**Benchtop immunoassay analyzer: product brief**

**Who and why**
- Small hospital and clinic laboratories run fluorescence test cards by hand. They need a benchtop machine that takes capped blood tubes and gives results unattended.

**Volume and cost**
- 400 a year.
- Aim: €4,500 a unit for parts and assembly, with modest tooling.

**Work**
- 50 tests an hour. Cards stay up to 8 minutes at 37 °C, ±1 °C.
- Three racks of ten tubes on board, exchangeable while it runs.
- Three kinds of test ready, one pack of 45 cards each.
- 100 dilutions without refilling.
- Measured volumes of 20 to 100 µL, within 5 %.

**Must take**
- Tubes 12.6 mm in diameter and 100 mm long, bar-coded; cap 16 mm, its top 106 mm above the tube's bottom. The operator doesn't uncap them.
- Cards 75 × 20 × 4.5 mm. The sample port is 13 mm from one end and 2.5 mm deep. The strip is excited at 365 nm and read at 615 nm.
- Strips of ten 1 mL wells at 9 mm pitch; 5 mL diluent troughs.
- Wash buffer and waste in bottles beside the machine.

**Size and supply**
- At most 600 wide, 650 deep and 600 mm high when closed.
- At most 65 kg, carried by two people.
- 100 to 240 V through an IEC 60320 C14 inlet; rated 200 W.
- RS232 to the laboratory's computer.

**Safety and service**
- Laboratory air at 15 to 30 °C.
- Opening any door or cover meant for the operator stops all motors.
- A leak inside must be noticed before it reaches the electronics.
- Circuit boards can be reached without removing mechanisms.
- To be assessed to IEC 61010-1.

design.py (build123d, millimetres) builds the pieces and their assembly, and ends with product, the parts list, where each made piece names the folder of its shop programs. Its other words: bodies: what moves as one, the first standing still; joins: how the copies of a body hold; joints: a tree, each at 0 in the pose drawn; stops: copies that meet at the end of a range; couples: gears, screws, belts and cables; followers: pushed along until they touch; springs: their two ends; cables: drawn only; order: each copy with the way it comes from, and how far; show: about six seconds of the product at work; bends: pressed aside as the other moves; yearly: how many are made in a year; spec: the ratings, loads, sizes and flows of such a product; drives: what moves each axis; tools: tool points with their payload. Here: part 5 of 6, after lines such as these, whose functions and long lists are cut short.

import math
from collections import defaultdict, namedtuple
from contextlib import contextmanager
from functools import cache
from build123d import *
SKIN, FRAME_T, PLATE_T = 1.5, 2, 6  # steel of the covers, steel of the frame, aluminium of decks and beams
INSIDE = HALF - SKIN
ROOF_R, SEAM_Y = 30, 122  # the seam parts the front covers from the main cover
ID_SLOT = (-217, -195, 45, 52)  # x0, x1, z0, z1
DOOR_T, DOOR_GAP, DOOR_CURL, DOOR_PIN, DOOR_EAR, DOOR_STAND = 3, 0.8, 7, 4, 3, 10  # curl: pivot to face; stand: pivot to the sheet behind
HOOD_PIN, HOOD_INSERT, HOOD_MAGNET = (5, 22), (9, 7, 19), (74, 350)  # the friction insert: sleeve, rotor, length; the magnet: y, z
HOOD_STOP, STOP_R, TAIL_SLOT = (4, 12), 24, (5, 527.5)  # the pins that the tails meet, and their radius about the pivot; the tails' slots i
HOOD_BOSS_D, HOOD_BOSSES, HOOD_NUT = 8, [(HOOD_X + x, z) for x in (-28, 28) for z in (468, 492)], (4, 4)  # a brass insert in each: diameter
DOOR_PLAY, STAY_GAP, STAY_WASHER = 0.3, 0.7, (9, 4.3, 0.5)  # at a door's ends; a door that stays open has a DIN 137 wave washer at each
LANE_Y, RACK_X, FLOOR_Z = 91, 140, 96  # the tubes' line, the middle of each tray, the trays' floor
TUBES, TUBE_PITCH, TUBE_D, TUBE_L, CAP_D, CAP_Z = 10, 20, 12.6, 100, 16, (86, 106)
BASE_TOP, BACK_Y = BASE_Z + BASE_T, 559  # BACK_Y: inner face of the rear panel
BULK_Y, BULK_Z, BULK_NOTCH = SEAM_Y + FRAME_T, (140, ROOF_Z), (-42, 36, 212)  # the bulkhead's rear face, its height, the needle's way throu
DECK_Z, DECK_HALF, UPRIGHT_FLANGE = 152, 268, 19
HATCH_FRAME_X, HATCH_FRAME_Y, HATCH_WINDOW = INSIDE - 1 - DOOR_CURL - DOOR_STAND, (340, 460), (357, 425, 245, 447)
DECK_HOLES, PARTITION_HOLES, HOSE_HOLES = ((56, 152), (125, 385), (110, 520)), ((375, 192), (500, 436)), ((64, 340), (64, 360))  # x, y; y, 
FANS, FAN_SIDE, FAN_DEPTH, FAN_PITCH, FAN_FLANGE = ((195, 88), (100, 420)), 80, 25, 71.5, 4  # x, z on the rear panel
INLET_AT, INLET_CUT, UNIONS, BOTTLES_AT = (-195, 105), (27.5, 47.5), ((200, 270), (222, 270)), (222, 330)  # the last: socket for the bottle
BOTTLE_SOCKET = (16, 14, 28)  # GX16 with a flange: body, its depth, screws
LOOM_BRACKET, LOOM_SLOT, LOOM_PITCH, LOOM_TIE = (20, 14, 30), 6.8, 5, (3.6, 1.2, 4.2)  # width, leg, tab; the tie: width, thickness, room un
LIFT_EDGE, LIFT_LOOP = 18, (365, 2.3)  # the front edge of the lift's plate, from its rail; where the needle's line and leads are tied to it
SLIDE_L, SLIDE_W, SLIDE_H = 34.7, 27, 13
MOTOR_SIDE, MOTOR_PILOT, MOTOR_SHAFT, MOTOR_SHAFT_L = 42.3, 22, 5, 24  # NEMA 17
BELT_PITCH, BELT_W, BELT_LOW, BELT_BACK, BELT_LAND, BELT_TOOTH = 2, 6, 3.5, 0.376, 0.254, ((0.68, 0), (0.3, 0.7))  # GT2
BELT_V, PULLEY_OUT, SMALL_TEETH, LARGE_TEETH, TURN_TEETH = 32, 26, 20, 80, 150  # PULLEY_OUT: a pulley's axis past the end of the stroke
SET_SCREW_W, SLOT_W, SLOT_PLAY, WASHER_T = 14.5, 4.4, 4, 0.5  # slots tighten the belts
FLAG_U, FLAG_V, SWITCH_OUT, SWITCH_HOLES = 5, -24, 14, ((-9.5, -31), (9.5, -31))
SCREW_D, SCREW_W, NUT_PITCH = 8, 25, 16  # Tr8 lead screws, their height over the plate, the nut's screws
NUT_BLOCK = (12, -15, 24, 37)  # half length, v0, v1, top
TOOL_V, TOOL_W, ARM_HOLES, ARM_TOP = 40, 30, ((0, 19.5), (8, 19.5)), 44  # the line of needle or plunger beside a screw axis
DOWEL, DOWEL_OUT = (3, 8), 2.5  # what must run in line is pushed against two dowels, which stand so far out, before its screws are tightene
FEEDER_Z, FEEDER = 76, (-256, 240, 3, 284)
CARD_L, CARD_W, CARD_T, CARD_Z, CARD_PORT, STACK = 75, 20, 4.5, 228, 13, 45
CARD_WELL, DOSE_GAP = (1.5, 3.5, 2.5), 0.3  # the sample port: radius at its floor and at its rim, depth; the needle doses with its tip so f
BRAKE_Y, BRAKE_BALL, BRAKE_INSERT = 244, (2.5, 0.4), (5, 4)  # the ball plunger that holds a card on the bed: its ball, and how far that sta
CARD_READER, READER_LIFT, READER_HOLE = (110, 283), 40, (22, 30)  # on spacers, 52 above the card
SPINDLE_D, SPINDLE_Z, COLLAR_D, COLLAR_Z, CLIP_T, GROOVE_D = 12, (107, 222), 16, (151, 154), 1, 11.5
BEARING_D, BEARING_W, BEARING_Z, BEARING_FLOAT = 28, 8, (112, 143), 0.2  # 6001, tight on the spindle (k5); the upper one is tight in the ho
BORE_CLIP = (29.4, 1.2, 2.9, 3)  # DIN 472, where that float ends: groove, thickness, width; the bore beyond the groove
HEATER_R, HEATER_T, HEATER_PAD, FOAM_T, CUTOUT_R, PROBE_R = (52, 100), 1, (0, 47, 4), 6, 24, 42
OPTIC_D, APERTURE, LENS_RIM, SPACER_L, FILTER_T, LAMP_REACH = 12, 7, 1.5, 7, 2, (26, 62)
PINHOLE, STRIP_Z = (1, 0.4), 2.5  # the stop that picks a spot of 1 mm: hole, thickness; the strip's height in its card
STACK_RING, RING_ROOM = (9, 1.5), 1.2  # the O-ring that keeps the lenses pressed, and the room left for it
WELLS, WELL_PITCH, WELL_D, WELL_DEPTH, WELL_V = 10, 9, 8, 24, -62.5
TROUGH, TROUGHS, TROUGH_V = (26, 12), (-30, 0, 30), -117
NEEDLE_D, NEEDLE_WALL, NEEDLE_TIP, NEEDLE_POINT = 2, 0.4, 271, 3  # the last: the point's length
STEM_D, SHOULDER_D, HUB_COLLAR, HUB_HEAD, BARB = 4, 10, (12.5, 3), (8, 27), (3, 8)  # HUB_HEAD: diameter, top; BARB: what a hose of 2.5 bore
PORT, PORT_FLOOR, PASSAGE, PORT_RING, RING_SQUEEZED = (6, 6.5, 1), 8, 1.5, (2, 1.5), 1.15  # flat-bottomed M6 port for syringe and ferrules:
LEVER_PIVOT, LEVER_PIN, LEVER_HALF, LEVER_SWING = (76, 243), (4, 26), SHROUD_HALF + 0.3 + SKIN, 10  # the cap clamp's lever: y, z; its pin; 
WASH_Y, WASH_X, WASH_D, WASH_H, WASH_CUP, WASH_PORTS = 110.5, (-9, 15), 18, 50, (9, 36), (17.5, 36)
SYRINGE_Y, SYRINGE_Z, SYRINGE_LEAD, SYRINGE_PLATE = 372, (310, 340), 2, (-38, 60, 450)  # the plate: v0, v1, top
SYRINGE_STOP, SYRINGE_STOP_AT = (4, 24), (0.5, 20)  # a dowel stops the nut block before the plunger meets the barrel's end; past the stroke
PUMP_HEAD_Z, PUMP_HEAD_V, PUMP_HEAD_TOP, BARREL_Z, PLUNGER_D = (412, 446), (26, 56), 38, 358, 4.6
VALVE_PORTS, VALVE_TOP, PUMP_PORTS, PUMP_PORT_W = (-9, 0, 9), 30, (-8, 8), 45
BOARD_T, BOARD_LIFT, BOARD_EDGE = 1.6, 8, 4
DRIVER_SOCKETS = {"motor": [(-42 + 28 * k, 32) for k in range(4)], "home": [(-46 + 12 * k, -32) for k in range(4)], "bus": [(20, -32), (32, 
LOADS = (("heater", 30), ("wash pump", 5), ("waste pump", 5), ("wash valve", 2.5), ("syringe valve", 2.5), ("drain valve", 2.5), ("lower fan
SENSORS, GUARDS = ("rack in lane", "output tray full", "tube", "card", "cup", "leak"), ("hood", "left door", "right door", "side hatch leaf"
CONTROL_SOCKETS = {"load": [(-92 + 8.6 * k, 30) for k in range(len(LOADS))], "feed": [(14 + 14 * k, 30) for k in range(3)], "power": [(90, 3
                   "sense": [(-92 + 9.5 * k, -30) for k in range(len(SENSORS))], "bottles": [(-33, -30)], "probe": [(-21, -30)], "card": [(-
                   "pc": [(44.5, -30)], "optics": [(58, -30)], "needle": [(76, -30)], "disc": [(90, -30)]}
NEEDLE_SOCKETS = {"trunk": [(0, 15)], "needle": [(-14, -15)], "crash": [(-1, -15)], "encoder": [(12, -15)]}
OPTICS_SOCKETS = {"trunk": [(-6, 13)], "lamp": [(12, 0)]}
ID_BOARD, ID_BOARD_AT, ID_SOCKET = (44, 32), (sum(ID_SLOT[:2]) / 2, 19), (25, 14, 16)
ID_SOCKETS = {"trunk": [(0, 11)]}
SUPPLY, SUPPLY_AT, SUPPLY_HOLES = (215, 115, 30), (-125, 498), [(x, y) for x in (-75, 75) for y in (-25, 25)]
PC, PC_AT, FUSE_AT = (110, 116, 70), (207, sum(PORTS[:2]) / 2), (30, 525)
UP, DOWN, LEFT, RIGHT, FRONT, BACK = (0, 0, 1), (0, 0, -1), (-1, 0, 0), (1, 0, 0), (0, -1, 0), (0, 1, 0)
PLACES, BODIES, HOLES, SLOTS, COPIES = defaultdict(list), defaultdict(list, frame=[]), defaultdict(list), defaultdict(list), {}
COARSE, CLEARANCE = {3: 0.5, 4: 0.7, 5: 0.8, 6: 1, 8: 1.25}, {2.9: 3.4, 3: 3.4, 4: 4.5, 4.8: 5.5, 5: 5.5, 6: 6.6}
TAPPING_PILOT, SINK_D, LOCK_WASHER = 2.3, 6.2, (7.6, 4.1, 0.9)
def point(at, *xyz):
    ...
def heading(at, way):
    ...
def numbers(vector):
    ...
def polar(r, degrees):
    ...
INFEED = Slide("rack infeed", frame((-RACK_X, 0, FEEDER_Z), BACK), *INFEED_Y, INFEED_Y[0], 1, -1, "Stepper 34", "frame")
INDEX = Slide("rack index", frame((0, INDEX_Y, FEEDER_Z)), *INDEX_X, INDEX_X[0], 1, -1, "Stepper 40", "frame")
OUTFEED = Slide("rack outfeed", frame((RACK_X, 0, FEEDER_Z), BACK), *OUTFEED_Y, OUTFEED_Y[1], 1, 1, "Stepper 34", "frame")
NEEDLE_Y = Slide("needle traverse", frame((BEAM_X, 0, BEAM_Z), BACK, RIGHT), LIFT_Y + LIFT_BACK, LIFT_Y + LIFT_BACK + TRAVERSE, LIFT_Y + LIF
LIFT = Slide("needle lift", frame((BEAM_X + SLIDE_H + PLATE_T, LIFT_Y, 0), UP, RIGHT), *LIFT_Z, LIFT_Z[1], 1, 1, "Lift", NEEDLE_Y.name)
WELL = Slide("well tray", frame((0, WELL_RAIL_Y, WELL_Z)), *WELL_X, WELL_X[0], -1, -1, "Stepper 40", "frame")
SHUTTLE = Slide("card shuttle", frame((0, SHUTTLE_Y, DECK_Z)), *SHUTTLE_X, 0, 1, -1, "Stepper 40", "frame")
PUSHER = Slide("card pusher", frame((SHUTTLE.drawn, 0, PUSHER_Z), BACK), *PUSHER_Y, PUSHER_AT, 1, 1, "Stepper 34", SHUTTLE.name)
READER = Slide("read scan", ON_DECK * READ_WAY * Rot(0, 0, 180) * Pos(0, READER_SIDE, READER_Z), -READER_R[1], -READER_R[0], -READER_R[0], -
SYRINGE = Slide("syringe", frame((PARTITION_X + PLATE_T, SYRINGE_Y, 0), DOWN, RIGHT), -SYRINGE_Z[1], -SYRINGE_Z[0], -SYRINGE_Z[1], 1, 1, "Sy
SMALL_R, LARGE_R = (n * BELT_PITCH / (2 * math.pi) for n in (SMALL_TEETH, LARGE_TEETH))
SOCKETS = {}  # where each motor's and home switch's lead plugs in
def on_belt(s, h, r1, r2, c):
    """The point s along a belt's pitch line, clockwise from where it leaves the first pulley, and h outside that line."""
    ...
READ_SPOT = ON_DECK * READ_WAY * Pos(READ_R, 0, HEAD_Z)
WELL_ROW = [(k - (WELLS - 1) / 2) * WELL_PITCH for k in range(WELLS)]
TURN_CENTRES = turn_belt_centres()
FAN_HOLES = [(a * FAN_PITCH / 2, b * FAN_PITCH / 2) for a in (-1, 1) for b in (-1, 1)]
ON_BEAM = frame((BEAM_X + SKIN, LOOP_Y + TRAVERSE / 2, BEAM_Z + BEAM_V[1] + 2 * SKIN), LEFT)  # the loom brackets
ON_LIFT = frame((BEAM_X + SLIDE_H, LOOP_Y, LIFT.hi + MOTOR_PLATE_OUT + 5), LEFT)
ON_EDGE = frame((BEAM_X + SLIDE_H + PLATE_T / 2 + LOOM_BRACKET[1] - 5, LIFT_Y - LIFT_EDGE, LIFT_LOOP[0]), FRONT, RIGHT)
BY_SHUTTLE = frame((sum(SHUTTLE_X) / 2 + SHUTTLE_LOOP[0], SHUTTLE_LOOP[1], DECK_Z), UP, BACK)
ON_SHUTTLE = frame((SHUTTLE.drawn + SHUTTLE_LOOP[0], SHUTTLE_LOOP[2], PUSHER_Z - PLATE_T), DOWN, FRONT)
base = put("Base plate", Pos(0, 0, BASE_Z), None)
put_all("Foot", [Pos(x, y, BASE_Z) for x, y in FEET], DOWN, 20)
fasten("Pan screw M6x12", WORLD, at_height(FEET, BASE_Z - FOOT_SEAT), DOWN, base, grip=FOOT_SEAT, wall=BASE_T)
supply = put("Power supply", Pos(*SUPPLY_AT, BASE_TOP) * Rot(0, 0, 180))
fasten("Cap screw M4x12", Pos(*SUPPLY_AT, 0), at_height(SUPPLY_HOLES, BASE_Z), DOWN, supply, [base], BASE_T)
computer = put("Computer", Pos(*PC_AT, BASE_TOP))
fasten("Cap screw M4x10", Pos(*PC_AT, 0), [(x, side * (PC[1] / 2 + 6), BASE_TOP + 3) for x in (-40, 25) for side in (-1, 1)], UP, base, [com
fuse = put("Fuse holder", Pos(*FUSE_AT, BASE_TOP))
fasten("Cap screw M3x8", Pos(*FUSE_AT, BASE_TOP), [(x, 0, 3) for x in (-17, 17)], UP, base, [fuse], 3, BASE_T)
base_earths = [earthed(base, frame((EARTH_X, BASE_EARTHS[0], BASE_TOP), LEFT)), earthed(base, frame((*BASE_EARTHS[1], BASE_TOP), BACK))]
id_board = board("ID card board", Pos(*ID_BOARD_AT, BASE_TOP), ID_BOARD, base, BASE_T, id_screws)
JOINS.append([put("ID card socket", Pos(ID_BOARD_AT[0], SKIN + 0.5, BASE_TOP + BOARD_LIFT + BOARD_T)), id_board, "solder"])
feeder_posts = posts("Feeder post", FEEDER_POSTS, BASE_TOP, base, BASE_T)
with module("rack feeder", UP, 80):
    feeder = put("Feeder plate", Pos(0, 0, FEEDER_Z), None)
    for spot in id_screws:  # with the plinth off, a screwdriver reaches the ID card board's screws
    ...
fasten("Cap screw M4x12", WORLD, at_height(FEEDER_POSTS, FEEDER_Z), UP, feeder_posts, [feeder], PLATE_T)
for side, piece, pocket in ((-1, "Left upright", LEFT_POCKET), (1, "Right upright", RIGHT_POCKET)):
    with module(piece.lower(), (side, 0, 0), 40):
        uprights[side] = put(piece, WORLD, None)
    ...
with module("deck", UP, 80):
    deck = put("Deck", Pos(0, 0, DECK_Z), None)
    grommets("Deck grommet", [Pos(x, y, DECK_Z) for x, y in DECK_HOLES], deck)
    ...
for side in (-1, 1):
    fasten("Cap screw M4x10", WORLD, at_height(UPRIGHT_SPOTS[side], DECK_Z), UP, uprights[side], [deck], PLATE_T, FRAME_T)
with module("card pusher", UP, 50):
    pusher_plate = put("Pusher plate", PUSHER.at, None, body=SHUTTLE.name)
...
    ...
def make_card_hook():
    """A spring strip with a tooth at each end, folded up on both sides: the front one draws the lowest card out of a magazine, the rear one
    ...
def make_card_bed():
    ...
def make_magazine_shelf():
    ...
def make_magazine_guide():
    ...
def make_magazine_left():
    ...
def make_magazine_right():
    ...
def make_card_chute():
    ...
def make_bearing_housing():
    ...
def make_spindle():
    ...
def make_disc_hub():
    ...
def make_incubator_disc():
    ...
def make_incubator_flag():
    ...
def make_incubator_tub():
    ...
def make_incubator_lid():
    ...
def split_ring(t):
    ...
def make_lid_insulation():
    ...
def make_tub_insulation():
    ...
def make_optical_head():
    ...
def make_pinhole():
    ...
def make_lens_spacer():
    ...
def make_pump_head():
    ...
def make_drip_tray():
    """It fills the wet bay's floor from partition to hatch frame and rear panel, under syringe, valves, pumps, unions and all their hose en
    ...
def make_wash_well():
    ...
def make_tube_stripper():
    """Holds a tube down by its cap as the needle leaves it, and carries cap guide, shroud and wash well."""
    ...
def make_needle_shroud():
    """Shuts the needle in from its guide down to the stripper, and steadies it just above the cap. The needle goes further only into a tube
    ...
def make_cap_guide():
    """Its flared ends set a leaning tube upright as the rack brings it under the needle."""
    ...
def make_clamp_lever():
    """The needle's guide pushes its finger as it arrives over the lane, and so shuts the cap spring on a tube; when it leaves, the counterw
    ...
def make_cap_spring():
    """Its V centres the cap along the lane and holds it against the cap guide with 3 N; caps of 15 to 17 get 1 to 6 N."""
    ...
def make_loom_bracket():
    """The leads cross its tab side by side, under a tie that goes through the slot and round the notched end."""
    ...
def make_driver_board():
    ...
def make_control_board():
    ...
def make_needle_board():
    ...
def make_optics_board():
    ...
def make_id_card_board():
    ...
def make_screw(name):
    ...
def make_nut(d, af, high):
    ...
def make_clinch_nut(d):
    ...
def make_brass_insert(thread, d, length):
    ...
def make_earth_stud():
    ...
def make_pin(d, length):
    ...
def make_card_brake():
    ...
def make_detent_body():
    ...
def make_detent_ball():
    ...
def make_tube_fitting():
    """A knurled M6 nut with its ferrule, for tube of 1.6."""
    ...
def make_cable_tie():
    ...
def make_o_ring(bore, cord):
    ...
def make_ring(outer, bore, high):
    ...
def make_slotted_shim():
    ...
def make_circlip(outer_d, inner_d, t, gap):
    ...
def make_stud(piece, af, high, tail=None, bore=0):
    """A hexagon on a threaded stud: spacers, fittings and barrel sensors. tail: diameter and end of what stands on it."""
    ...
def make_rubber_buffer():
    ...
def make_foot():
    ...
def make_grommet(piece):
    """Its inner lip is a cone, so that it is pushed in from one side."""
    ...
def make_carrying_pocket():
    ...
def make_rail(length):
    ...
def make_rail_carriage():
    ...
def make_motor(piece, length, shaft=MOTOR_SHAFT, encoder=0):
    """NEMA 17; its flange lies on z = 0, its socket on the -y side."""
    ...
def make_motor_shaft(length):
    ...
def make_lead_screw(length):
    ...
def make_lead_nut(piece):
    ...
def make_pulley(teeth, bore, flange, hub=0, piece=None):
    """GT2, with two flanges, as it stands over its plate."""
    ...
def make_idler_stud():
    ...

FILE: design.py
def make_belt(length, r1=SMALL_R, centres=None):
    """GT2, closed, round a pulley at the origin and a small one along x."""
    c = centres or (length - SMALL_TEETH * BELT_PITCH) / 2
    (root, _), (tip, deep) = BELT_TOOTH
    at = lambda s, h: on_belt(s, h, r1, SMALL_R, c)
    run = math.sqrt(c ** 2 - (r1 - SMALL_R) ** 2)
    turn = run + SMALL_R * (math.pi - 2 * math.asin((r1 - SMALL_R) / c))
    a, b, d, e = (at(s, BELT_BACK) for s in (0, run, turn, turn + run))
    with BuildPart() as belt:
        with BuildSketch(Plane.XY.offset(BELT_LOW)):
            with BuildLine():
                Line(a, b)
                ThreePointArc(b, (c + SMALL_R + BELT_BACK, 0), d)
                Line(d, e)
                ThreePointArc(e, (-r1 - BELT_BACK, 0), a)
            make_face()
            teeth = [at(s + ds, -BELT_LAND - h) for s in range(1, length, BELT_PITCH) for ds, h in ((-root, 0), (-tip, deep), (tip, deep), (root, 0))]
            add(Face(Wire.make_polygon(teeth[::-1])), mode=CUT, clean=False)
        extrude(amount=BELT_W, clean=False)
    return belt.part


# ================================================================ bought: electrics
def make_home_switch():
    (ear, line), _ = SWITCH_HOLES
    with BuildPart() as switch:
        along_z(window(ear - 3.5, 3.5 - ear, line - 4, line + 4, 2), 0, 3)
        block(-3.5, 3.5, line - 4, FLAG_V + 7, 0, 19)
        block(-4, 4, FLAG_V - 2, 0, SLIDE_H - 3, SLIDE_H + 3, CUT)
        bores(CLEARANCE[3], SWITCH_HOLES, 0, 3)
    return switch.part


def make_code_reader():
    with BuildPart() as reader:
        along_z(window(-19, 19, -8, 8, 3), 0, 3)
        along_z(window(-11, 11, -10, 10, 2), 0, 20)
        along_z(window(-7, 7, -5, 5, 1), 0, 1, CUT)  # its window
        drill("Code reader", True)
    return reader.part


def make_power_supply():
    length, wide, high = SUPPLY
    with BuildPart() as supply:
        Box(length, wide, high, align=FOOTED)
        block(-length / 2, 18 - length / 2, -wide / 2, wide / 2, 6, high, CUT)
        block(2 - length / 2, 16 - length / 2, -44, 44, 6, 18)  # terminals
        with Locations((20, 0, high - 1)), GridLocations(10, 0, 14, 1):
            Box(4, wide - 30, 1, align=FOOTED, mode=CUT)
        drill("Power supply", True)
    return supply.part


def make_computer():
    length, wide, high = PC
    with BuildPart() as computer:
        Box(length, wide, high, align=FOOTED)
        block(-length / 2, length / 2 - 20, -wide / 2 - 12, wide / 2 + 12, 0, 3)
        with Locations((-5, 0, high - 6)), GridLocations(0, 8, 1, 13):
            Box(length - 20, 5, 6, align=FOOTED, mode=CUT)  # fins
        sockets = [outline(*[(y, z + 52, 1.5) for y, z in mirrored((8.5, -4.5), (10, 4.5))]), window(-22, -6, 16, 30)] + [window(4, 17, z, z + 6) for z in (16, 25)]  # DE-9, RJ45, two USB A
        for socket in sockets:
            along_x(socket, length / 2 - 8, length / 2, CUT)
        drill("Computer", True)
    return computer.part


def make_id_card_socket():
    (wide, deep, high), (x0, x1, z0, z1), seat = ID_SOCKET, ID_SLOT, BASE_TOP + BOARD_LIFT + BOARD_T
    with BuildPart() as socket:
        block(-wide / 2, wide / 2, 0, deep, 0, high)
        block((x0 - x1) / 2 + 1, (x1 - x0) / 2 - 1, 0, deep - 2, z0 - seat + 1, z1 - seat - 1, CUT)
        block(-6, 6, 2, deep, z0 - seat + 1, z0 - seat + 2.5)
    return socket.part


def make_fan():
    half = FAN_SIDE / 2
    with BuildPart() as fan:
        for z in (0, FAN_DEPTH - FAN_FLANGE):
            along_z(window(-half, half, -half, half, 4), z, z + FAN_FLANGE)
        Cylinder(half - 0.3, FAN_DEPTH, align=FOOTED)
        bores(4.3, FAN_HOLES, 0, FAN_DEPTH)
        revolved((17.5, 0), (half - 1.8, 0), (half - 1.8, FAN_DEPTH), (17.5, FAN_DEPTH), mode=CUT)
        with PolarLocations(26, 7), Locations((0, 0, FAN_DEPTH / 2)):
            Box(22, 20, 1.2, rotation=(40, 0, 0))
        with PolarLocations(27.5, 4, 45):
            Box(24, 3, 3, align=FOOTED)
    return fan.part


def make_mains_inlet():
    wide, high = (size / 2 - 0.25 for size in INLET_CUT)
    with BuildPart() as inlet:
        along_z(outline(*mirrored((15, -high - 4, 2), (25, -5, 4), (25, 5, 4), (15, high + 4, 2))), 0, 3)
        along_z(window(-wide, wide, -high, high, 1), -34, 0)
        along_z(outline(*mirrored((12.2, -22), (12.2, -11), (7, -5.6))), -13, 3, CUT)  # IEC 60320 C14
        for u, v in ((-7, -16), (7, -16), (0, -12)):
            block(u - 1, u + 1, v - 2, v + 2, -13, -1)
        block(-11, 11, -3, 6, 3, 4)  # fuse drawer
        along_y(outline((-8, 3), (8, 3), (8, 7), (0, 4.5), (-8, 4)), 10, 21)  # rocker
        drill("Mains inlet", True)
    return inlet.part


def make_bottle_socket():
    d, deep, screws = BOTTLE_SOCKET
    with BuildPart() as socket_:
        along_z(outline(*mirrored((7, -12, 5), (screws / 2 + 4.5, -3, 2), (screws / 2 + 4.5, 3, 2), (7, 12, 5))), 0, 3)
        bores(d, [(0, 0)], -deep, 8, Mode.ADD)
        bores(d - 3, [(0, 0)], 0, 8)
        bores(1.5, [polar(3.5, 45 + 90 * k) for k in range(4)], 0, 7, Mode.ADD)
        drill("Bottle socket", True)
    return socket_.part


def make_fuse_holder():
    with BuildPart() as holder:
        along_z(window(-22, 22, -6, 6, 3), 0, 3)
        block(-12, 12, -6, 6, 0, 14)
        block(-9.5, 9.5, -2.5, 2.5, 14, 20)  # the blade fuse
        drill("Fuse holder", True)
    return holder.part


def make_earth_terminal():
    with BuildPart() as terminal:
        add(make_ring(8, 4.3, 0.8))
        block(-2, 2, -9, -3, 0, 0.8)
        rod(4, (0, -7, 2.6), FRONT, 9)
    return terminal.part


def make_thermal_cut_out():
    with BuildPart() as cut_out:
        along_z(window(-4, 4, -16, 16, 3), 0, 1)
        Cylinder(8, 11, align=FOOTED)
        block(-14, 14, -2.4, 2.4, 10.2, 11)  # tabs
        bores(CLEARANCE[3], [(0, -12), (0, 12)], 0, 1)
    return cut_out.part


def make_foil_heater():
    x, y, high = HEATER_PAD
    with BuildPart() as heater_:
        add(split_ring(HEATER_T))
        block(x - 8, x + 8, y - 4, y + 6, 0, HEATER_T)
        block(x - 6, x + 6, y - 3, y + 3, 0, high)  # its leads are potted here
    return heater_.part


def make_lens():
    r = OPTIC_D / 2 - 1.1
    with BuildPart() as lens:
        with BuildSketch(Plane.XZ):
            with BuildLine():
                Polyline((0, LENS_RIM + 1.25), (0, 0), (OPTIC_D / 2, 0), (OPTIC_D / 2, LENS_RIM), (r, LENS_RIM))
                TangentArc((0, LENS_RIM + 1.25), (r, LENS_RIM), tangent=(1, 0))
            make_face()
        revolve(axis=Axis.Z)
    return lens.part


def make_uv_lamp():
    with BuildPart() as lamp:
        revolved((0, 2), (4, 2), (4, 0), (OPTIC_D / 2, 0), (OPTIC_D / 2, 22), (0, 22))
    return lamp.part


# ================================================================ bought: liquids and what is used up


def make_valve(piece, barbs):
    inside = VALVE_TOP - PORT_FLOOR - 3
    with BuildPart() as valve:
        along_z(window(-17.2, 17.2, -12, 12, 3), 0, 3)
        along_z(window(-9, 9, -14, 14, 2), 0, VALVE_TOP)
        bores(BARB[0], [(0, v) for v in barbs], VALVE_TOP, VALVE_TOP + BARB[1], Mode.ADD)
        bores(1.6, [(0, v) for v in {*barbs, VALVE_PORTS[2]}], inside, VALVE_TOP + BARB[1])
        rod(1.6, (0, VALVE_PORTS[0], inside), BACK, VALVE_PORTS[2] - VALVE_PORTS[0], CUT)
        drill(piece, True)
    return valve.part


def make_pump(piece):
    with BuildPart() as pump:
        along_z(window(-26, 26, -13, 13, 4), 0, 3)
        Cylinder(13, 35, align=FOOTED)
        along_z(window(-15, 15, -15, 15, 4), 35, 55)
        for u in PUMP_PORTS:
            rod(BARB[0], (u, 15, PUMP_PORT_W), BACK, BARB[1])
            rod(1.6, (u, 0, PUMP_PORT_W), BACK, 15 + BARB[1], CUT)
        rod(4, (-10, 0, PUMP_PORT_W), RIGHT, 20, CUT)
        drill(piece, True)
    return pump.part


def make_syringe_barrel():
    """Seated on its shoulder, its nose squeezes an O-ring on the port's floor."""
    low, r, nose = BARREL_Z - PUMP_HEAD_Z[0], PLUNGER_D / 2 + 0.02, PORT_FLOOR - RING_SQUEEZED
    with BuildPart() as barrel:
        revolved((r, low), (4.5, low), (4.5, 0), (3, 0), (3, 5), (2.45, 5.5), (2.45, nose), (PASSAGE / 2, nose), (PASSAGE / 2, -4), (r, -4))
    return barrel.part


def make_syringe_plunger():
    tip = PUMP_HEAD_Z[0] - 5 - SYRINGE_Z[1] - NUT_BLOCK[0]
    with BuildPart() as plunger:
        revolved((0, 0), (4, 0), (4, 4), (PLUNGER_D / 2, 4), (PLUNGER_D / 2, tip), (0, tip))
        drill("Syringe plunger", True)
    return plunger.part


def make_sample_tube():
    r = TUBE_D / 2
    with BuildPart() as tube:
        revolved((0, 0), (r, 0, r - 0.3), (r, TUBE_L), (r - 0.9, TUBE_L), (r - 0.9, 0.9, r - 1.2), (0, 0.9))
    return tube.part


def make_tube_cap():
    (low, top), r, channel = CAP_Z, TUBE_D / 2, NEEDLE_D / 2 + 0.05
    with BuildPart() as cap:
        revolved((r, low), (CAP_D / 2, low), (CAP_D / 2, top, 1), (3.5, top), (3, top - 2), (channel, top - 2), (channel, TUBE_L), (r, TUBE_L))
    return cap.part

def make_test_card():
    with BuildPart() as card:
        along_z(window(-CARD_W / 2, CARD_W / 2, 0, CARD_L, 1), 0, CARD_T)
        with Locations((0, CARD_PORT, CARD_T - CARD_WELL[2])):
            Cone(*CARD_WELL, align=FOOTED, mode=CUT)  # sample port
        block(-2, 2, 32, 52, STRIP_Z, CARD_T, CUT)  # the strip's window
    return card.part


def make_card_stack():
    edge = [(CARD_W / 2 - inset_, k * CARD_T + z) for k in range(STACK) for inset_, z in ((0, 0), (0, CARD_T - 0.8), (0.5, CARD_T - 0.4))] + [(CARD_W / 2, STACK * CARD_T)]
    with BuildPart() as stack:
        along_y(outline(*mirrored(*edge)), 0, CARD_L)
    return stack.part


def make_well_strip():
    r, spots = WELL_D / 2, [(0, v) for v in WELL_ROW]
    with BuildPart() as strip:
        along_z(window(0.1 - WELL_PITCH / 2, WELL_PITCH / 2 - 0.1, WELL_ROW[0] - 6, WELL_ROW[-1] + 6, 1), 0, 1)
        bores(WELL_D, spots, -WELL_DEPTH, 0, Mode.ADD)
        fillet(strip.edges().group_by(Axis.Z)[0], 1)
        bores(WELL_D - 0.8, spots, 0.6 - WELL_DEPTH, 1)
    return strip.part


def make_diluent_trough():
    wide, deep = (size / 2 - 0.2 for size in TROUGH)
    with BuildPart() as trough:
        along_z(window(-wide - 1.7, wide + 1.7, -deep - 1.7, deep + 1.7, 4), 0, 1)
        along_z(window(-wide, wide, -deep, deep, 3.4), -WELL_DEPTH, 0)
        fillet(trough.edges().group_by(Axis.Z)[0], 1)
        along_z(window(0.8 - wide, wide - 0.8, 0.8 - deep, deep - 0.8, 2.6), 0.8 - WELL_DEPTH, 1, CUT)
    return trough.part


# ================================================================ the ways of cables and hoses from corner to corner
WAYS = {
    "needle line": "z472 y332 x56 z528 y452 x-84 z y280 x", "syringe line": "x246 z x", "buffer hose": "y x", "pressure hose": "z296 x203 y481 x242 z y",
    "flush hose": "x236 z344 y z", "suction hose": "x236 y x200 z284 x", "waste hose": "z244 x188 y532 x z", "rinse hose": "x236 z528 y332 x84 y556 z464 x z392 y288 z, y132 z454 y184.5 x32 z y",
    "collar hose": "x236 y440 x188 z248 y320 x4 y480 z276 x z392 y288 z, y132 z454 y180 x32 z y", "drain hose": "x236 y436 x188 z272 y324 z x", "live": "y z64 x", "neutral": "y z64 x",
    "earth": "y516 x y", "supply's earth": "y z64 x", "base earth": "z", "cover earth": "z", "control supply": "z140 x120 z y", "control return": "z64 x-8 z140 x120 y516 z y",
    "computer fuse": "z56 x y508 z", "computer supply": "y468 z68 y z", "computer return": "z68 y z", "computer link": "x116 y520 z140 x140 y z", "feed 1": "x144 y z", "bus 1": "x152 y400 z y",
    "rack infeed motor": "x120 y388 z140 x z", "rack infeed home": "x120 z160 y396 z136 y128 x48 z y", "well tray motor": "x144 z156 x84 y332 x y252 z",
    "well tray home": "x68 z x-36 y308 x-244 y216 x", "read scan motor": "x148 z156 y496 x y520 z", "read scan home": "x68 z x", "incubator motor": "x120 y380 z140 x z",
    "incubator home": "x152 z y392 x-108 y", "feed 2": "x148 y z", "bus 2": "x152 y344 z244 y z", "card shuttle motor": "x128 y396 z140 y z", "card shuttle home": "x56 z240 y372 z x-108 y180 x",
    "card pusher motor": "x136 y388 z140 y x56 z, x-28 y280 x8 y z", "card pusher home": "x132 y396 z140 y160 x64 z y, x0 z184 y204 x56 y z", "rack outfeed motor": "x116 z136 x68 y292 z64 y z",
    "rack outfeed home": "x140 z280 x124 y396 z140 x168 y x184 z", "rack index motor": "x124 y380 z x148 y", "rack index home": "x140 y372 x124 z140 x z", "feed 3": "x144 z y",
    "bus 3": "x152 y344 z y", "needle traverse motor": "x144 y556 z340 x y", "needle traverse home": "x140 y x-20 z340 x", "needle lift motor": "x56 y552 x z392 y288 z, y150 z y176 x36 y",
    "needle lift home": "x40 z356 y488 x-44 y284 z340 x z, y144 z y180 x", "syringe motor": "x148 z468 x188 y444 z x", "syringe home": "x148 y324 x z",
    "needle board": "x-8 z340 x-48 y288 x z, y140 x-96 y z", "lift encoder": "x-56 y180 x-24 y160 z444 x z", "level sense": "x-56 z276 x-40 y116 z320 y x", "crash sensor": "x-56 z326 y180 x-39.5 y x",
    "cut-out": "x156 y468 x176 z256 x-4 y x", "heater": "z256 x-52 y412 x y", "heater return": "x156 y460 z252 x-4 y x", "wash pump": "x152 y464 x172.4 z428 y496 x192 z180 x212 y x",
    "waste pump": "x152 y464 z352 x176 z196 y380 x z180 y", "wash valve": "x148 z428 y504 x z376.2 y", "syringe valve": "x152 y500 z428 x z356 y", "drain valve": "x152 y464 x176 z464 y432 x z296 y",
    "lower fan": "x148 y508 x116 z y", "upper fan": "x148 y z376 x48 z", "rack in lane sensor": "x152 y512 x100 z140 x-16 y392 x z36 y", "output tray full sensor": "x152 y516 x100 z36 x y",
    "tube sensor": "x148 z420 x176 y476 z164 y376 x124 z140 y164 x52 z x", "card sensor": "x88 y512 z248 x-4 y z264 x", "cup sensor": "x84 z380 x z",
    "leak sensor": "x152 z336 y472 x176 z184 y372 x y332 z", "hood reed": "x z", "left door reed": "x66 z194 y392 x36 y372 x-168 z x", "right door reed": "x124 y500 x z",
    "side hatch leaf reed": "x152 y472 x172.4 y332 z y316 x196 y", "bottle floats": "x152 y508 z432 x192 z x", "thermistor": "x12 z312 y x", "disc thermometer": "x76 y506 z261 y x", "tube reader": "x116 y512 z x", "card reader": "x z316 y",
    "ID card": "x100 y520 z32 y284 x-180 y z52 x", "optics": "x48 y516 z200 y x-160 z304 x",
}
LINE_WAY = (((-39.5, 128, 483), FRONT), ((-39.5, 108, 463), DOWN), ((-33, 108, 432), DOWN), ((-33, 108, 345), DOWN))  # the needle line, down the front edge of the lift's plate


# ================================================================ cables and hoses
End = namedtuple("End", "body at way")  # way: where the cable heads as it leaves this end
MOTOR_LEAD, POWER_LEAD, DATA_LEAD, SIGNAL_LEAD = (3.7, "black rubber"), (3.7, "#b02020 plastic"), (3, "#8a8a8a plastic"), (2.4, "#8a8a8a plastic")  # diameter, finish
TWIN_LEAD, TWIN_DATA = (2.4, ("#b02020 plastic", "black rubber")), (3, ("#8a8a8a plastic", "#d8d8d8 plastic"))  # two cores side by side
WIRE, HOSE, LINE = (1.8, "#b02020 plastic"), (4, "#e6e6dc plastic"), (1.6, "#e6e6dc plastic")  # LINE: hard PTFE tube 1.6 x 1, which holds 0.8 mL a metre and doesn't swell
PLUS, MINUS = ((2.8, finish) for finish in ("#b02020 plastic", "black rubber"))  # 1.5 mm2
LIVE, NEUTRAL, EARTH = ((2.4, colour + " plastic") for colour in ("#6b3d1e", "#1e50b4", "#7db428"))
BEND = 3.2  # radius, in diameters
CABLES = []


def end(copy, spot, way=UP):
    _, at, body = COPIES[copy]
    return End(body, point(at, *spot), heading(at, way))


def tie(body, spot, way):
    return End(body, Vector(spot), Vector(way))


def into(terminal):
    return terminal._replace(way=-terminal.way)


def socket(copy, sockets, name, k=0, along=0):
    x, y = sockets[name][k]
    return end(copy, (x + along, y, BOARD_T))


def squared(terminal, r):
    """A cable that leaves its terminal askew first swings to the nearest axis."""
    axis = max((Vector(way) for way in (UP, DOWN, LEFT, RIGHT, FRONT, BACK)), key=terminal.way.dot)
    return terminal if axis.dot(terminal.way) > 0.9999 else End(terminal.body, terminal.at + (terminal.way + axis) * r / 2, axis)


def laid(first, last, way, r):
    """The points of a stretch that runs along the axes. way: "z60 x-200 y" goes to z = 60, to x = -200, and then in line with the far end's y."""
    start, stop = squared(first, r), squared(last, r)
    corners = [start.at]
    for move in way.split():
        corner, k = list(corners[-1]), "xyz".index(move[0])
        corner[k] = float(move[1:] or tuple(stop.at)[k])
        corners.append(Vector(corner))
    corners.append(stop.at)
    points = [(first.at, first.way), (start.at, start.way)]
    for before, corner, after in zip(corners, corners[1:], corners[2:]):
        coming, going = (corner - before).normalized(), (after - corner).normalized()
        points += [(corner - coming * r, coming), (corner + going * r, going)]
    points += [(stop.at, -stop.way), (last.at, -last.way)]
    return [End(first.body, *p) for p, previous in zip(points, [None] + points) if not previous or (p[0] - previous[0]).length > 0.3]


def cable(name, kind, *parts):
    """parts: single points, and pairs of ends between which the cable is tied down. Between two parts it hangs in a free loop."""
    (d, finish), ways, points = kind, iter(WAYS.get(name, "").split(",")), []
    for part in parts:
        points += [part] if isinstance(part, End) else laid(*part, next(ways), BEND * (HOSE[0] if kind is LINE else d))
    for core, colour, aside in [(d, finish, 0)] if isinstance(finish, str) else [(d / 2, colour, side * 0.18 * d) for side, colour in zip((-1, 1), finish)]:
        CABLES.append({"d": core, "finish": colour, "through": [[body, [round(v + aside, 2) for v in at], numbers(way)] for body, at, way in points]})


def on_bracket(body, at, x, way):
    return tie(body, point(at, x, 0, HOSE[0] / 2), way)


def to_traverse(k, fixed, moving):
    """The k-th strand of the loop that rolls over the needle's beam."""
    widths = [d + 0.2 for d, _ in (LINE, HOSE, HOSE, MOTOR_LEAD, SIGNAL_LEAD, MOTOR_LEAD)]
    x = LOOM_SLOT + LOOM_TIE[1] / 2 + sum(widths[:k]) + widths[k] / 2
    return (fixed, on_bracket("frame", ON_BEAM, x, FRONT)), (on_bracket(NEEDLE_Y.name, ON_LIFT, x, FRONT), moving)


def u_turn(body, start, stop, way):
    """The crest and the end of a half circle that leaves start along way, and comes back at stop."""
    half = (stop - start) / 2
    return tie(body, start + half + Vector(way) * half.length, half.normalized()), tie(body, stop, -Vector(way))


def to_lift(k, body, at):
    """The k-th strand of the loops that roll beside the lift: its tie, and its way up from there, over an arch and down to at."""
    held = on_bracket(NEEDLE_Y.name, ON_EDGE, TOOL_V - LIFT_EDGE + k * LIFT_LOOP[1], DOWN)
    x, y, _ = held.at
    return held, tie(NEEDLE_Y.name, (x, y, at.Z - (LIFT.hi - LIFT.lo) / 2), UP), *u_turn(body, Vector(x, y, at.Z), at, UP)


def to_wash_well(k, kind, source, end_):
    """Through the k-th grommet, and down between fascia and bulkhead."""
    (x, z), r = HOSE_HOLES[k], BEND * kind[0]
    y = WASH_Y - 8 * k
    drop = Vector(x - 4 - 6 * k, y, 0)
    return ((source, tie("frame", (x, BULK_Y + 4, z), BACK)), tie("frame", (x, SEAM_Y, z), FRONT), tie("frame", drop + (0, 0, z - SEAM_Y + y - 3), DOWN),
            tie("frame", drop + (0, 0, end_.at.Z + 1.5 * r), DOWN), into(end_))


def to_shuttle(k, fixed, moving):
    """The k-th strand of the loop that rolls over the deck, in front of the shuttle's rail."""
    x = 19.5 - LOOM_PITCH * k
    held = on_bracket(SHUTTLE.name, ON_SHUTTLE, ON_SHUTTLE.position.Z - DECK_Z - x, LEFT)
    onward = [(held, moving)] if k else [held, (held._replace(at=held.at + (-36, 0, 12.5)), moving)]  # the motor's lead rises to cross the rail
    return (fixed, on_bracket("frame", BY_SHUTTLE, x, LEFT)), *onward


on_control = lambda name, k=0, along=0: socket(control, CONTROL_SOCKETS, name, k, along)
on_driver = lambda n, name, k=0: socket(drivers[n], DRIVER_SOCKETS, name, k)
on_needle_board = lambda name: socket(needle_board, NEEDLE_SOCKETS, name)
on_supply = lambda k: end(supply, (9 - SUPPLY[0] / 2, 38 - 9.5 * k, 18))  # L, N, earth, three times 0 V, three times 24 V
on_inlet = lambda u, v: end(inlet, (u, v, -34), DOWN)
on_tag = lambda tag: end(tag, (0, -16, 2.6), FRONT)
on_fuse = lambda x: end(fuse, (x, -6, 9), FRONT)
on_computer = lambda y: end(computer, (-PC[0] / 2, y, 20), LEFT)
tail = lambda sensor: end(sensor, (0, 0, 8))
barb = lambda copy, high=10: end(copy, (0, 0, high))
valve_port = lambda k, n: end(valves[k], (0, VALVE_PORTS[n], VALVE_TOP + BARB[1]))
pump_port = lambda k, n: end(pumps[k], (PUMP_PORTS[n], 15 + BARB[1], PUMP_PORT_W), BACK)

# liquids: buffer comes in at the first union, and goes through syringe and needle or to the wash collar; waste is drawn from well or collar, and leaves by the second union
top = barb(needle_fitting).at
on_frame, (arriving, _) = to_traverse(0, barb(head_fittings[0]), None)
*down_edge, low = [tie(NEEDLE_Y.name, spot, way) for spot, way in LINE_WAY]
held, *loop = to_lift(0, "needle give", top)
cable("needle line", LINE, on_frame, arriving, *down_edge, low, *u_turn(NEEDLE_Y.name, low.at, Vector(held.at.X, held.at.Y, low.at.Z), DOWN), into(held), *loop)
cable("syringe line", LINE, (barb(valve_fitting), barb(head_fittings[1])))
for name, *ends in (("buffer hose", barb(unions[0]), pump_port(0, 1)), ("pressure hose", pump_port(0, 0), valve_port(0, 1)), ("flush hose", valve_port(0, 0), valve_port(1, 0)),
                    ("suction hose", valve_port(2, 1), pump_port(1, 0)), ("waste hose", pump_port(1, 1), barb(unions[1]))):
    cable(name, HOSE, ends)
cable("rinse hose", HOSE, *to_traverse(2, valve_port(0, 2), barb(collar_barbs[0], 8)))
cable("collar hose", HOSE, *to_traverse(1, valve_port(2, 2), barb(collar_barbs[1], 8)))
cable("drain hose", HOSE, *to_wash_well(0, HOSE, valve_port(2, 0), barb(drain_barb)))

# mains and 24 V
for name, kind, *ends in (("live", LIVE, on_inlet(-7, 15), on_supply(0)), ("neutral", NEUTRAL, on_inlet(7, 15), on_supply(1)), ("earth", EARTH, on_inlet(3, -12), on_tag(rear_earths[0])),
                          ("supply's earth", EARTH, on_inlet(-3, -12), on_supply(2)), ("base earth", EARTH, on_tag(rear_earths[1]), on_tag(base_earths[0])),
                          ("cover earth", EARTH, on_tag(rear_earths[2]), on_tag(cover_earth)),  # it parts at a blade plug to let the cover off
                          ("control supply", PLUS, on_supply(7), on_control("power", 0, -2)), ("control return", MINUS, on_supply(4), on_control("power", 0, 2)),
                          ("computer fuse", PLUS, on_supply(8), on_fuse(-6)), ("computer supply", PLUS, on_fuse(6), on_computer(36)), ("computer return", MINUS, on_supply(5), on_computer(28)),
                          ("computer link", DATA_LEAD, on_control("pc"), on_computer(-10))):
    cable(name, kind, ends)
cable("plinth earth", EARTH, on_tag(base_earths[1]), into(on_tag(plinth_earth)))

# motors and home switches
MOTORS = ((INFEED.name, WELL.name, READER.name, "incubator"), (SHUTTLE.name, PUSHER.name, OUTFEED.name, INDEX.name), (NEEDLE_Y.name, LIFT.name, SYRINGE.name))  # by driver board and channel
for n, names in enumerate(MOTORS):
    cable(f"feed {n + 1}", POWER_LEAD, (on_control("feed", n), on_driver(n, "power")))
    cable(f"bus {n + 1}", DATA_LEAD, (on_driver(n - 1, "bus", 1) if n else on_control("bus"), on_driver(n, "bus")))
    for k, name in enumerate(names):
        size = COPIES[SOCKETS[name + " motor"]][0].split()[-1]
        for strand, (role, kind, spot) in enumerate((("motor", MOTOR_LEAD, (0, -MOTOR_SIDE / 2 - 6, 4 - int(size if size.isdigit() else 34))), ("home", SIGNAL_LEAD, (0, SWITCH_HOLES[0][1] - 4, 10)))):
            ends = on_driver(n, role, k), end(SOCKETS[f"{name} {role}"], spot, FRONT)
            cable(f"{name} {role}", kind, *(to_traverse(strand + 3, *ends) if name == LIFT.name else to_shuttle(strand, *ends) if name == PUSHER.name else [ends]))

# the needle
cable("needle board", MOTOR_LEAD, *to_traverse(5, on_control("needle"), on_needle_board("trunk")))
cable("lift encoder", SIGNAL_LEAD, (on_needle_board("encoder"), tie(NEEDLE_Y.name, COPIES[SOCKETS[LIFT.name + " motor"]][1].position + (0, 19, 40), BACK)))
on_hub = tie("needle give", (0, LANE_Y - HUB_HEAD[0] / 2, seat_z + HUB_HEAD[1] - 2), FRONT)
for k, (name, kind, source, terminal) in enumerate((("level sense", WIRE, "needle", on_hub), ("crash sensor", SIGNAL_LEAD, "crash", tail(crash_sensor))), 1):
    held, *loop = to_lift(k, terminal.body, terminal.at + (terminal.way + UP) * 4 * kind[0])
    cable(name, kind, (on_needle_board(source), held), *loop, into(terminal))

# loads, sensors and small boards
x, y, high = HEATER_PAD
cable("cut-out", WIRE, (on_control("load", 0, -1.25), end(cutout, (-12, 0, 11))))
cable("heater", WIRE, (end(cutout, (12, 0, 11)), end(heater, (x - 3, y, high))))
cable("heater return", WIRE, (on_control("load", 0, 1.25), end(heater, (x + 3, y, high))))
load_ends = [end(pump, (0, -13, 12), FRONT) for pump in pumps] + [end(valve, (0, -14, 12), FRONT) for valve in valves] + [end(fan, (-FAN_SIDE / 2, -25, FAN_DEPTH - 2), LEFT) for fan in fans]
for k, ((name, _), load) in enumerate(zip(LOADS[1:], load_ends), 1):
    cable(name, TWIN_LEAD, (on_control("load", k), load))
for k, (name, sensor) in enumerate(zip(SENSORS, (*rack_sensors, tube_sensor, card_sensor, cup_sensor, leak_sensor))):
    ends = on_control("sense", k), tail(sensor)
    cable(name + " sensor", SIGNAL_LEAD, *(to_wash_well(1, SIGNAL_LEAD, *ends) if sensor == cup_sensor else [ends]))
for k, name in enumerate(GUARDS):
    cable(name + " reed", SIGNAL_LEAD, (on_control("guard", k), tail(SOCKETS[name])))
cable("bottle floats", SIGNAL_LEAD, (on_control("bottles"), end(bottles, (0, 0, -BOTTLE_SOCKET[1]), DOWN)))
cable("thermistor", SIGNAL_LEAD, (on_control("probe"), end(probe, (0, 0, 7))))
cable("disc thermometer", TWIN_DATA, (on_control("disc"), end(thermometer, (0, 0, 14))))
cable("tube reader", TWIN_DATA, (on_control("reader", 0), end(tube_reader, (0, 0, 20))))
cable("card reader", TWIN_DATA, (on_control("reader", 1), end(card_reader, (0, 0, 20))))
cable("ID card", TWIN_DATA, (on_control("card"), socket(id_board, ID_SOCKETS, "trunk")))
cable("optics", TWIN_DATA, (on_control("optics"), socket(optics_board, OPTICS_SOCKETS, "trunk")))
lamp_end, lamp_socket = end(lamp, (0, 0, 22)), socket(optics_board, OPTICS_SOCKETS, "lamp")
cable("lamp", TWIN_LEAD, lamp_socket, tie("frame", point(READ_SPOT, 40, 0, 70), heading(READ_SPOT, RIGHT)), tie("frame", point(READ_SPOT, 60, 0, 55), DOWN), into(lamp_end))


def placed(piece, part):
    return [at * part for at in PLACES[piece]]


if __name__ == "__main__":
    assembly = Compound(children=[
        *placed("Base plate", make_base_plate()),  # Base plate
        *placed("Foot", make_foot()),  # Foot
        *placed("Power supply", make_power_supply()),  # Power supply
        *placed("Computer", make_computer()),  # Computer
        *placed("Fuse holder", make_fuse_holder()),  # Fuse holder
        *placed("Earth terminal", make_earth_terminal()),  # Earth terminal
        *placed("Lock washer", make_ring(*LOCK_WASHER)),  # Lock washer
        *placed("Board standoff", make_stud("Board standoff", 5.5, BOARD_LIFT)),  # Board standoff
        *placed("Driver board", make_driver_board()),  # Driver board
        *placed("Control board", make_control_board()),  # Control board
        *placed("ID card board", make_id_card_board()),  # ID card board
        *placed("ID card socket", make_id_card_socket()),  # ID card socket
        *placed("Feeder post", make_feeder_post()),  # Feeder post
        *placed("Feeder plate", make_feeder_plate()),  # Feeder plate
        *placed("Rail 110", make_rail(110)),  # Rail 110
        *placed("Rail carriage", make_rail_carriage()),  # Rail carriage
        *placed("Rubber buffer", make_rubber_buffer()),  # Rubber buffer
        *placed("Stepper 34", make_motor("Stepper 34", 34)),  # Stepper 34
        *placed("Stepper 34 shaft", make_motor_shaft(34)),  # Stepper 34 shaft
        *placed("Motor pulley", make_pulley(SMALL_TEETH, MOTOR_SHAFT, 16, 16, "Motor pulley")),  # Motor pulley
        *placed("Idler", make_pulley(SMALL_TEETH, 5, 16)),  # Idler
        *placed("Idler stud", make_idler_stud()),  # Idler stud
        *placed("Thread lock nut M4", make_nut(4, 7, 3.2)),  # Thread lock nut M4
        *placed("Belt 284", make_belt(284)),  # Belt 284
        *placed("Belt clamp", make_belt_clamp()),  # Belt clamp
        *placed("Rack fork", make_rack_fork()),  # Rack fork
        *placed("Home switch", make_home_switch()),  # Home switch
        *placed("Rail 70", make_rail(70)),  # Rail 70
        *placed("Belt 204", make_belt(204)),  # Belt 204
        *placed("Rail 330", make_rail(330)),  # Rail 330
        *placed("Stepper 40", make_motor("Stepper 40", 40)),  # Stepper 40
        *placed("Stepper 40 shaft", make_motor_shaft(40)),  # Stepper 40 shaft
        *placed("Belt 724", make_belt(724)),  # Belt 724
        *placed("Index arm", make_index_arm()),  # Index arm
        *placed("Rack tray", make_rack_tray()),  # Rack tray
        *placed("Tray standoff", make_ring(4.2, 3, FLOOR_Z - FEEDER_Z)),  # Tray standoff
        *placed("Rack runner", make_rack_runner()),  # Rack runner
        *placed("Rack sensor", make_stud("Rack sensor", 8, 3, (5, 8))),  # Rack sensor

        *placed("Left upright", make_left_upright()),  # Left upright
        *placed("Carrying pocket", make_carrying_pocket()),  # Carrying pocket
        *placed("Clinch nut M4", make_clinch_nut(4)),  # Clinch nut M4
        *placed("Right upright", make_right_upright()),  # Right upright
        *placed("Deck", make_deck()),  # Deck
        *placed("Reader bracket", make_reader_bracket()),  # Reader bracket
        *placed("Deck grommet", make_grommet("Deck grommet")),  # Deck grommet
        *placed("Loom bracket", make_loom_bracket()),  # Loom bracket
        *placed("Cable tie", make_cable_tie()),  # Cable tie
        *placed("Rail 290", make_rail(290)),  # Rail 290
        *placed("Belt 644", make_belt(644)),  # Belt 644
        *placed("Shuttle saddle", make_shuttle_saddle()),  # Shuttle saddle
        *placed("Bearing housing", make_bearing_housing()),  # Bearing housing
        *placed("Bearing outer ring", make_ring(BEARING_D, 17.7, BEARING_W)),  # Bearing outer ring
        *placed("Bearing inner ring", make_ring(17.1, SPINDLE_D, BEARING_W)),  # Bearing inner ring
        *placed("Spindle", make_spindle()),  # Spindle
        *placed("Circlip", make_circlip(SPINDLE_D + 3.6, GROOVE_D, CLIP_T, 2)),  # Circlip
        *placed("Bore circlip", make_circlip(BORE_CLIP[0], BORE_CLIP[0] - 2 * BORE_CLIP[2], BORE_CLIP[1], 5.4)),  # Bore circlip
        *placed("Incubator pulley", make_pulley(LARGE_TEETH, SPINDLE_D, 54, 25, "Incubator pulley")),  # Incubator pulley
        *placed("Incubator flag", make_incubator_flag()),  # Incubator flag
        *placed("Washer M3", make_ring(7, 3.2, WASHER_T)),  # Washer M3
        *placed("Incubator belt", make_belt(TURN_TEETH * BELT_PITCH, LARGE_R, TURN_CENTRES)),  # Incubator belt
        *placed("Incubator post", make_incubator_post()),  # Incubator post
        *placed("Reader post", make_reader_post()),  # Reader post
        *placed("Well post", make_well_post()),  # Well post
        *placed("Pusher plate", make_pusher_plate()),  # Pusher plate
        *placed("Rail 150", make_rail(150)),  # Rail 150
        *placed("Belt 364", make_belt(364)),  # Belt 364
        *placed("Hook carrier", make_hook_carrier()),  # Hook carrier
        *placed("Card hook", make_card_hook()),  # Card hook
        *placed("Card bed", make_card_bed()),  # Card bed
        *placed("Brass insert M4", make_brass_insert(4, *BRAKE_INSERT)),  # Brass insert M4
        *placed("Test card", make_test_card()),  # Test card
        *placed("Card brake", make_card_brake()),  # Card brake
        *placed("Card chute", make_card_chute()),  # Card chute
        *placed("Incubator tub", make_incubator_tub()),  # Incubator tub
        *placed("Tub insulation", make_tub_insulation()),  # Tub insulation
        *placed("Optical head", make_optical_head()),  # Optical head
        *placed("Lens", make_lens()),  # Lens
        *placed("Lens spacer", make_lens_spacer()),  # Lens spacer
        *placed("Emission filter", make_ring(OPTIC_D, 0, FILTER_T)),  # Emission filter
        *placed("Pinhole", make_pinhole()),  # Pinhole
        *placed("O-ring", make_o_ring(*STACK_RING)),  # O-ring
        *placed("Optics board", make_optics_board()),  # Optics board
        *placed("Excitation filter", make_ring(OPTIC_D, 0, FILTER_T)),  # Excitation filter
        *placed("UV lamp", make_uv_lamp()),  # UV lamp
        *placed("Disc hub", make_disc_hub()),  # Disc hub
        *placed("Incubator disc", make_incubator_disc()),  # Incubator disc
        *placed("Incubator lid", make_incubator_lid()),  # Incubator lid
        *placed("Foil heater", make_foil_heater()),  # Foil heater
        *placed("Lid insulation", make_lid_insulation()),  # Lid insulation
        *placed("Thermal cut-out", make_thermal_cut_out()),  # Thermal cut-out
        *placed("Thermistor probe", make_stud("Thermistor probe", 5.5, 4, (3, 7))),  # Thermistor probe
        *placed("Disc thermometer", make_stud("Disc thermometer", 11, 4, (8, 14))),  # Disc thermometer
        *placed("Card sensor", make_stud("Card sensor", 8, 3, (5, 8))),  # Card sensor
        *placed("Reader plate", make_reader_plate()),  # Reader plate
        *placed("Rail 180", make_rail(180)),  # Rail 180
        *placed("Belt 424", make_belt(424)),  # Belt 424
        *placed("Reader finger", make_reader_finger()),  # Reader finger
        *placed("Well rail plate", make_well_rail_plate()),  # Well rail plate
        *placed("Rail 240", make_rail(240)),  # Rail 240
        *placed("Belt 544", make_belt(544)),  # Belt 544
        *placed("Well tray", make_well_tray()),  # Well tray
        *placed("Well carrier", make_well_carrier()),  # Well carrier
        *placed("Code reader", make_code_reader()),  # Code reader
        *placed("Reader standoff", make_stud("Reader standoff", 5.5, READER_LIFT)),  # Reader standoff
        *placed("Well strip", make_well_strip()),  # Well strip
        *placed("Diluent trough", make_diluent_trough()),  # Diluent trough
        *placed("Drip tray", make_drip_tray()),  # Drip tray
        *placed("Liquid sensor", make_stud("Liquid sensor", 8, 3, (5, 8))),  # Liquid sensor
        *placed("Partition", make_partition()),  # Partition
        *placed("Clinch standoff", make_ring(4.2, 3, FRAME_T + BOARD_LIFT)),  # Clinch standoff
        *placed("Partition grommet", make_grommet("Partition grommet")),  # Partition grommet
        *placed("Syringe plate", make_syringe_plate()),  # Syringe plate
        *placed("Syringe stop", make_pin(*SYRINGE_STOP)),  # Syringe stop
        *placed("Dowel", make_pin(*DOWEL)),  # Dowel
        *placed("Nut block", make_nut_block()),  # Nut block
        *placed("Syringe motor", make_motor("Syringe motor", 34, SCREW_D)),  # Syringe motor
        *placed("Syringe screw", make_lead_screw(85)),  # Syringe screw
        *placed("Syringe nut", make_lead_nut("Syringe nut")),  # Syringe nut
        *placed("Motor plate", make_motor_plate()),  # Motor plate
        *placed("Plunger arm", make_plunger_arm()),  # Plunger arm
        *placed("Syringe barrel", make_syringe_barrel()),  # Syringe barrel
        *placed("Syringe plunger", make_syringe_plunger()),  # Syringe plunger
        *placed("Pump head", make_pump_head()),  # Pump head
        *placed("Syringe seal", make_o_ring(*PORT_RING)),  # Syringe seal
        *placed("Tube fitting", make_tube_fitting()),  # Tube fitting
        *placed("Hose barb", make_stud("Hose barb", 7, 3, (3, 10), 1.6)),  # Hose barb
        *placed("Changeover valve", make_valve("Changeover valve", VALVE_PORTS)),  # Changeover valve
        *placed("Clinch nut M3", make_clinch_nut(3)),  # Clinch nut M3
        *placed("Hardened clinch nut M3", make_clinch_nut(3)),  # Hardened clinch nut M3
        *placed("Shut-off valve", make_valve("Shut-off valve", VALVE_PORTS[:1])),  # Shut-off valve
        *placed("Pump", make_pump("Pump")),  # Pump
        *placed("Wash pump", make_pump("Wash pump")),  # Wash pump
        *placed("Bulkhead", make_bulkhead()),  # Bulkhead
        *placed("Hose grommet", make_grommet("Hose grommet")),  # Hose grommet
        *placed("Magazine shelf", make_magazine_shelf()),  # Magazine shelf
        *placed("Magazine guide", make_magazine_guide()),  # Magazine guide
        *placed("Detent body", make_detent_body()),  # Detent body
        *placed("Detent ball", make_detent_ball()),  # Detent ball
        *placed("Tube stripper", make_tube_stripper()),  # Tube stripper
        *placed("Wash well", make_wash_well()),  # Wash well
        *placed("Cap guide", make_cap_guide()),  # Cap guide
        *placed("Needle shroud", make_needle_shroud()),  # Needle shroud
        *placed("Clamp lever", make_clamp_lever()),  # Clamp lever
        *placed("Cap spring", make_cap_spring()),  # Cap spring
        *placed("Lever pin", make_pin(*LEVER_PIN)),  # Lever pin
        *placed("Tube sensor", make_stud("Tube sensor", 8, 3, (5, 8))),  # Tube sensor
        *placed("Hood sensor", make_stud("Hood sensor", 8, 3, (5, 8))),  # Hood sensor
        *placed("Magazine left", make_magazine_left()),  # Magazine left
        *placed("Magazine right", make_magazine_right()),  # Magazine right
        *placed("Card stack", make_card_stack()),  # Card stack
        *placed("Catch post", make_stud("Catch post", 5.5, DOOR_STAND + 1)),  # Catch post
        *placed("Door bracket", make_door_bracket()),  # Door bracket
        *placed("Left door", make_left_door()),  # Left door
        *placed("Door magnet", make_ring(6, 0, 3)),  # Door magnet
        *placed("Wave washer", make_ring(*STAY_WASHER)),  # Wave washer
        *placed("Door sensor", make_stud("Door sensor", 8, 3, (5, 8))),  # Door sensor
        *placed("Right door", make_right_door()),  # Right door
        *placed("Rear panel", make_rear_panel()),  # Rear panel
        *placed("Fan", make_fan()),  # Fan
        *placed("Mains inlet", make_mains_inlet()),  # Mains inlet
        *placed("Bottle socket", make_bottle_socket()),  # Bottle socket
        *placed("Earth stud", make_earth_stud()),  # Earth stud
        *placed("Nut M4", make_nut(4, 7, 3.2)),  # Nut M4
        *placed("Panel union", make_stud("Panel union", 8, 3, (3, 10), 1.6)),  # Panel union
        *placed("Nut M5", make_nut(5, 8, 4.7)),  # Nut M5
        *placed("Service lid", make_service_lid()),  # Service lid
        *placed("Needle beam", make_needle_beam()),  # Needle beam
        *placed("Rail 380", make_rail(380)),  # Rail 380
        *placed("Stepper 48", make_motor("Stepper 48", 48)),  # Stepper 48
        *placed("Stepper 48 shaft", make_motor_shaft(48)),  # Stepper 48 shaft
        *placed("Belt 744", make_belt(744)),  # Belt 744
        *placed("Lift plate", make_lift_plate()),  # Lift plate
        *placed("Needle guide", make_needle_guide()),  # Needle guide
        *placed("Collar barb", make_stud("Collar barb", 5, 2, (3, 8), PASSAGE)),  # Collar barb
        *placed("Rail 203", make_rail(203)),  # Rail 203
        *placed("Lift motor", make_motor("Lift motor", 34, SCREW_D, 12)),  # Lift motor
        *placed("Lift screw", make_lead_screw(205)),  # Lift screw
        *placed("Lift nut", make_lead_nut("Lift nut")),  # Lift nut
        *placed("Needle holder", make_needle_holder()),  # Needle holder
        *placed("Needle board", make_needle_board()),  # Needle board
        *placed("Needle", make_needle()),  # Needle
        *placed("Needle point", make_needle_point()),  # Needle point
        *placed("Needle hub", make_needle_hub()),  # Needle hub
        *placed("Crash spring", make_crash_spring()),  # Crash spring
        *placed("Holder cap", make_holder_cap()),  # Holder cap
        *placed("Crash sensor", make_stud("Crash sensor", 8, 3, (5, 8))),  # Crash sensor
        *placed("Hatch frame", make_hatch_frame()),  # Hatch frame
        *placed("Side hatch", make_side_hatch()),  # Side hatch
        *placed("Cover standoff", make_stud("Cover standoff", 7, INSIDE - HATCH_FRAME_X)),  # Cover standoff
        *placed("Side rail", make_side_rail()),  # Side rail
        *placed("Plinth", make_plinth()),  # Plinth
        *placed("Plinth cheek", make_plinth_cheek()),  # Plinth cheek
        *placed("Rack wall", make_rack_wall()),  # Rack wall
        *placed("Slotted shim", make_slotted_shim()),  # Slotted shim
        *placed("Bridge cover", make_bridge_cover()),  # Bridge cover
        *placed("Fascia", make_fascia()),  # Fascia
        *placed("Fascia boss", make_fascia_boss()),  # Fascia boss
        *placed("Hood hinge bar", make_hood_hinge_bar()),  # Hood hinge bar
        *placed("Friction sleeve", make_ring(HOOD_INSERT[0], HOOD_INSERT[1] + 0.06, HOOD_INSERT[2])),  # Friction sleeve
        *placed("Friction rotor", make_ring(HOOD_INSERT[1], HOOD_PIN[0] - 0.06, HOOD_INSERT[2])),  # Friction rotor
        *placed("Hood", make_hood()),  # Hood
        *placed("Hood pin", make_pin(*HOOD_PIN)),  # Hood pin
        *placed("Stop pin", make_pin(*HOOD_STOP)),  # Stop pin
        *placed("Hood yoke", make_hood_yoke()),  # Hood yoke
        *placed("Brass insert M3", make_brass_insert(3, *HOOD_NUT)),  # Brass insert M3
        *placed("Hinge bracket", make_hinge_bracket()),  # Hinge bracket
        *placed("Main cover", make_main_cover()),  # Main cover
        *placed("Rack", make_rack()),  # Rack
        *placed("Tube sleeve", make_tube_sleeve()),  # Tube sleeve
        *placed("Sample tube", make_sample_tube()),  # Sample tube
        *placed("Tube cap", make_tube_cap()),  # Tube cap
        *placed("Button screw M3x10", make_screw("Button screw M3x10")),  # Button screw M3x10
        *placed("Button screw M3x12", make_screw("Button screw M3x12")),  # Button screw M3x12
        *placed("Button screw M3x4", make_screw("Button screw M3x4")),  # Button screw M3x4
        *placed("Button screw M3x5", make_screw("Button screw M3x5")),  # Button screw M3x5
        *placed("Button screw M3x6", make_screw("Button screw M3x6")),  # Button screw M3x6
        *placed("Button screw M3x8", make_screw("Button screw M3x8")),  # Button screw M3x8
        *placed("Button screw M4x6", make_screw("Button screw M4x6")),  # Button screw M4x6
        *placed("Button screw M4x8", make_screw("Button screw M4x8")),  # Button screw M4x8
        *placed("Cap screw M3x10", make_screw("Cap screw M3x10")),  # Cap screw M3x10
        *placed("Cap screw M3x12", make_screw("Cap screw M3x12")),  # Cap screw M3x12
        *placed("Cap screw M3x16", make_screw("Cap screw M3x16")),  # Cap screw M3x16
        *placed("Cap screw M3x30", make_screw("Cap screw M3x30")),  # Cap screw M3x30
        *placed("Cap screw M3x8", make_screw("Cap screw M3x8")),  # Cap screw M3x8
        *placed("Cap screw M4x10", make_screw("Cap screw M4x10")),  # Cap screw M4x10
        *placed("Cap screw M4x12", make_screw("Cap screw M4x12")),  # Cap screw M4x12
        *placed("Cap screw M4x16", make_screw("Cap screw M4x16")),  # Cap screw M4x16
        *placed("Cap screw M4x30", make_screw("Cap screw M4x30")),  # Cap screw M4x30
        *placed("Cap screw M4x8", make_screw("Cap screw M4x8")),  # Cap screw M4x8
        *placed("Pan screw M3x6", make_screw("Pan screw M3x6")),  # Pan screw M3x6
        *placed("Pan screw M4x10", make_screw("Pan screw M4x10")),  # Pan screw M4x10
        *placed("Pan screw M4x12", make_screw("Pan screw M4x12")),  # Pan screw M4x12
        *placed("Pan screw M4x6", make_screw("Pan screw M4x6")),  # Pan screw M4x6
        *placed("Pan screw M6x12", make_screw("Pan screw M6x12")),  # Pan screw M6x12
        *placed("Tapping screw 2.9x9.5", make_screw("Tapping screw 2.9x9.5")),  # Tapping screw 2.9x9.5
        *placed("Tapping screw 4.8x13", make_screw("Tapping screw 4.8x13")),  # Tapping screw 4.8x13
        *placed("Thread lock button screw M3x5", make_screw("Thread lock button screw M3x5")),  # Thread lock button screw M3x5
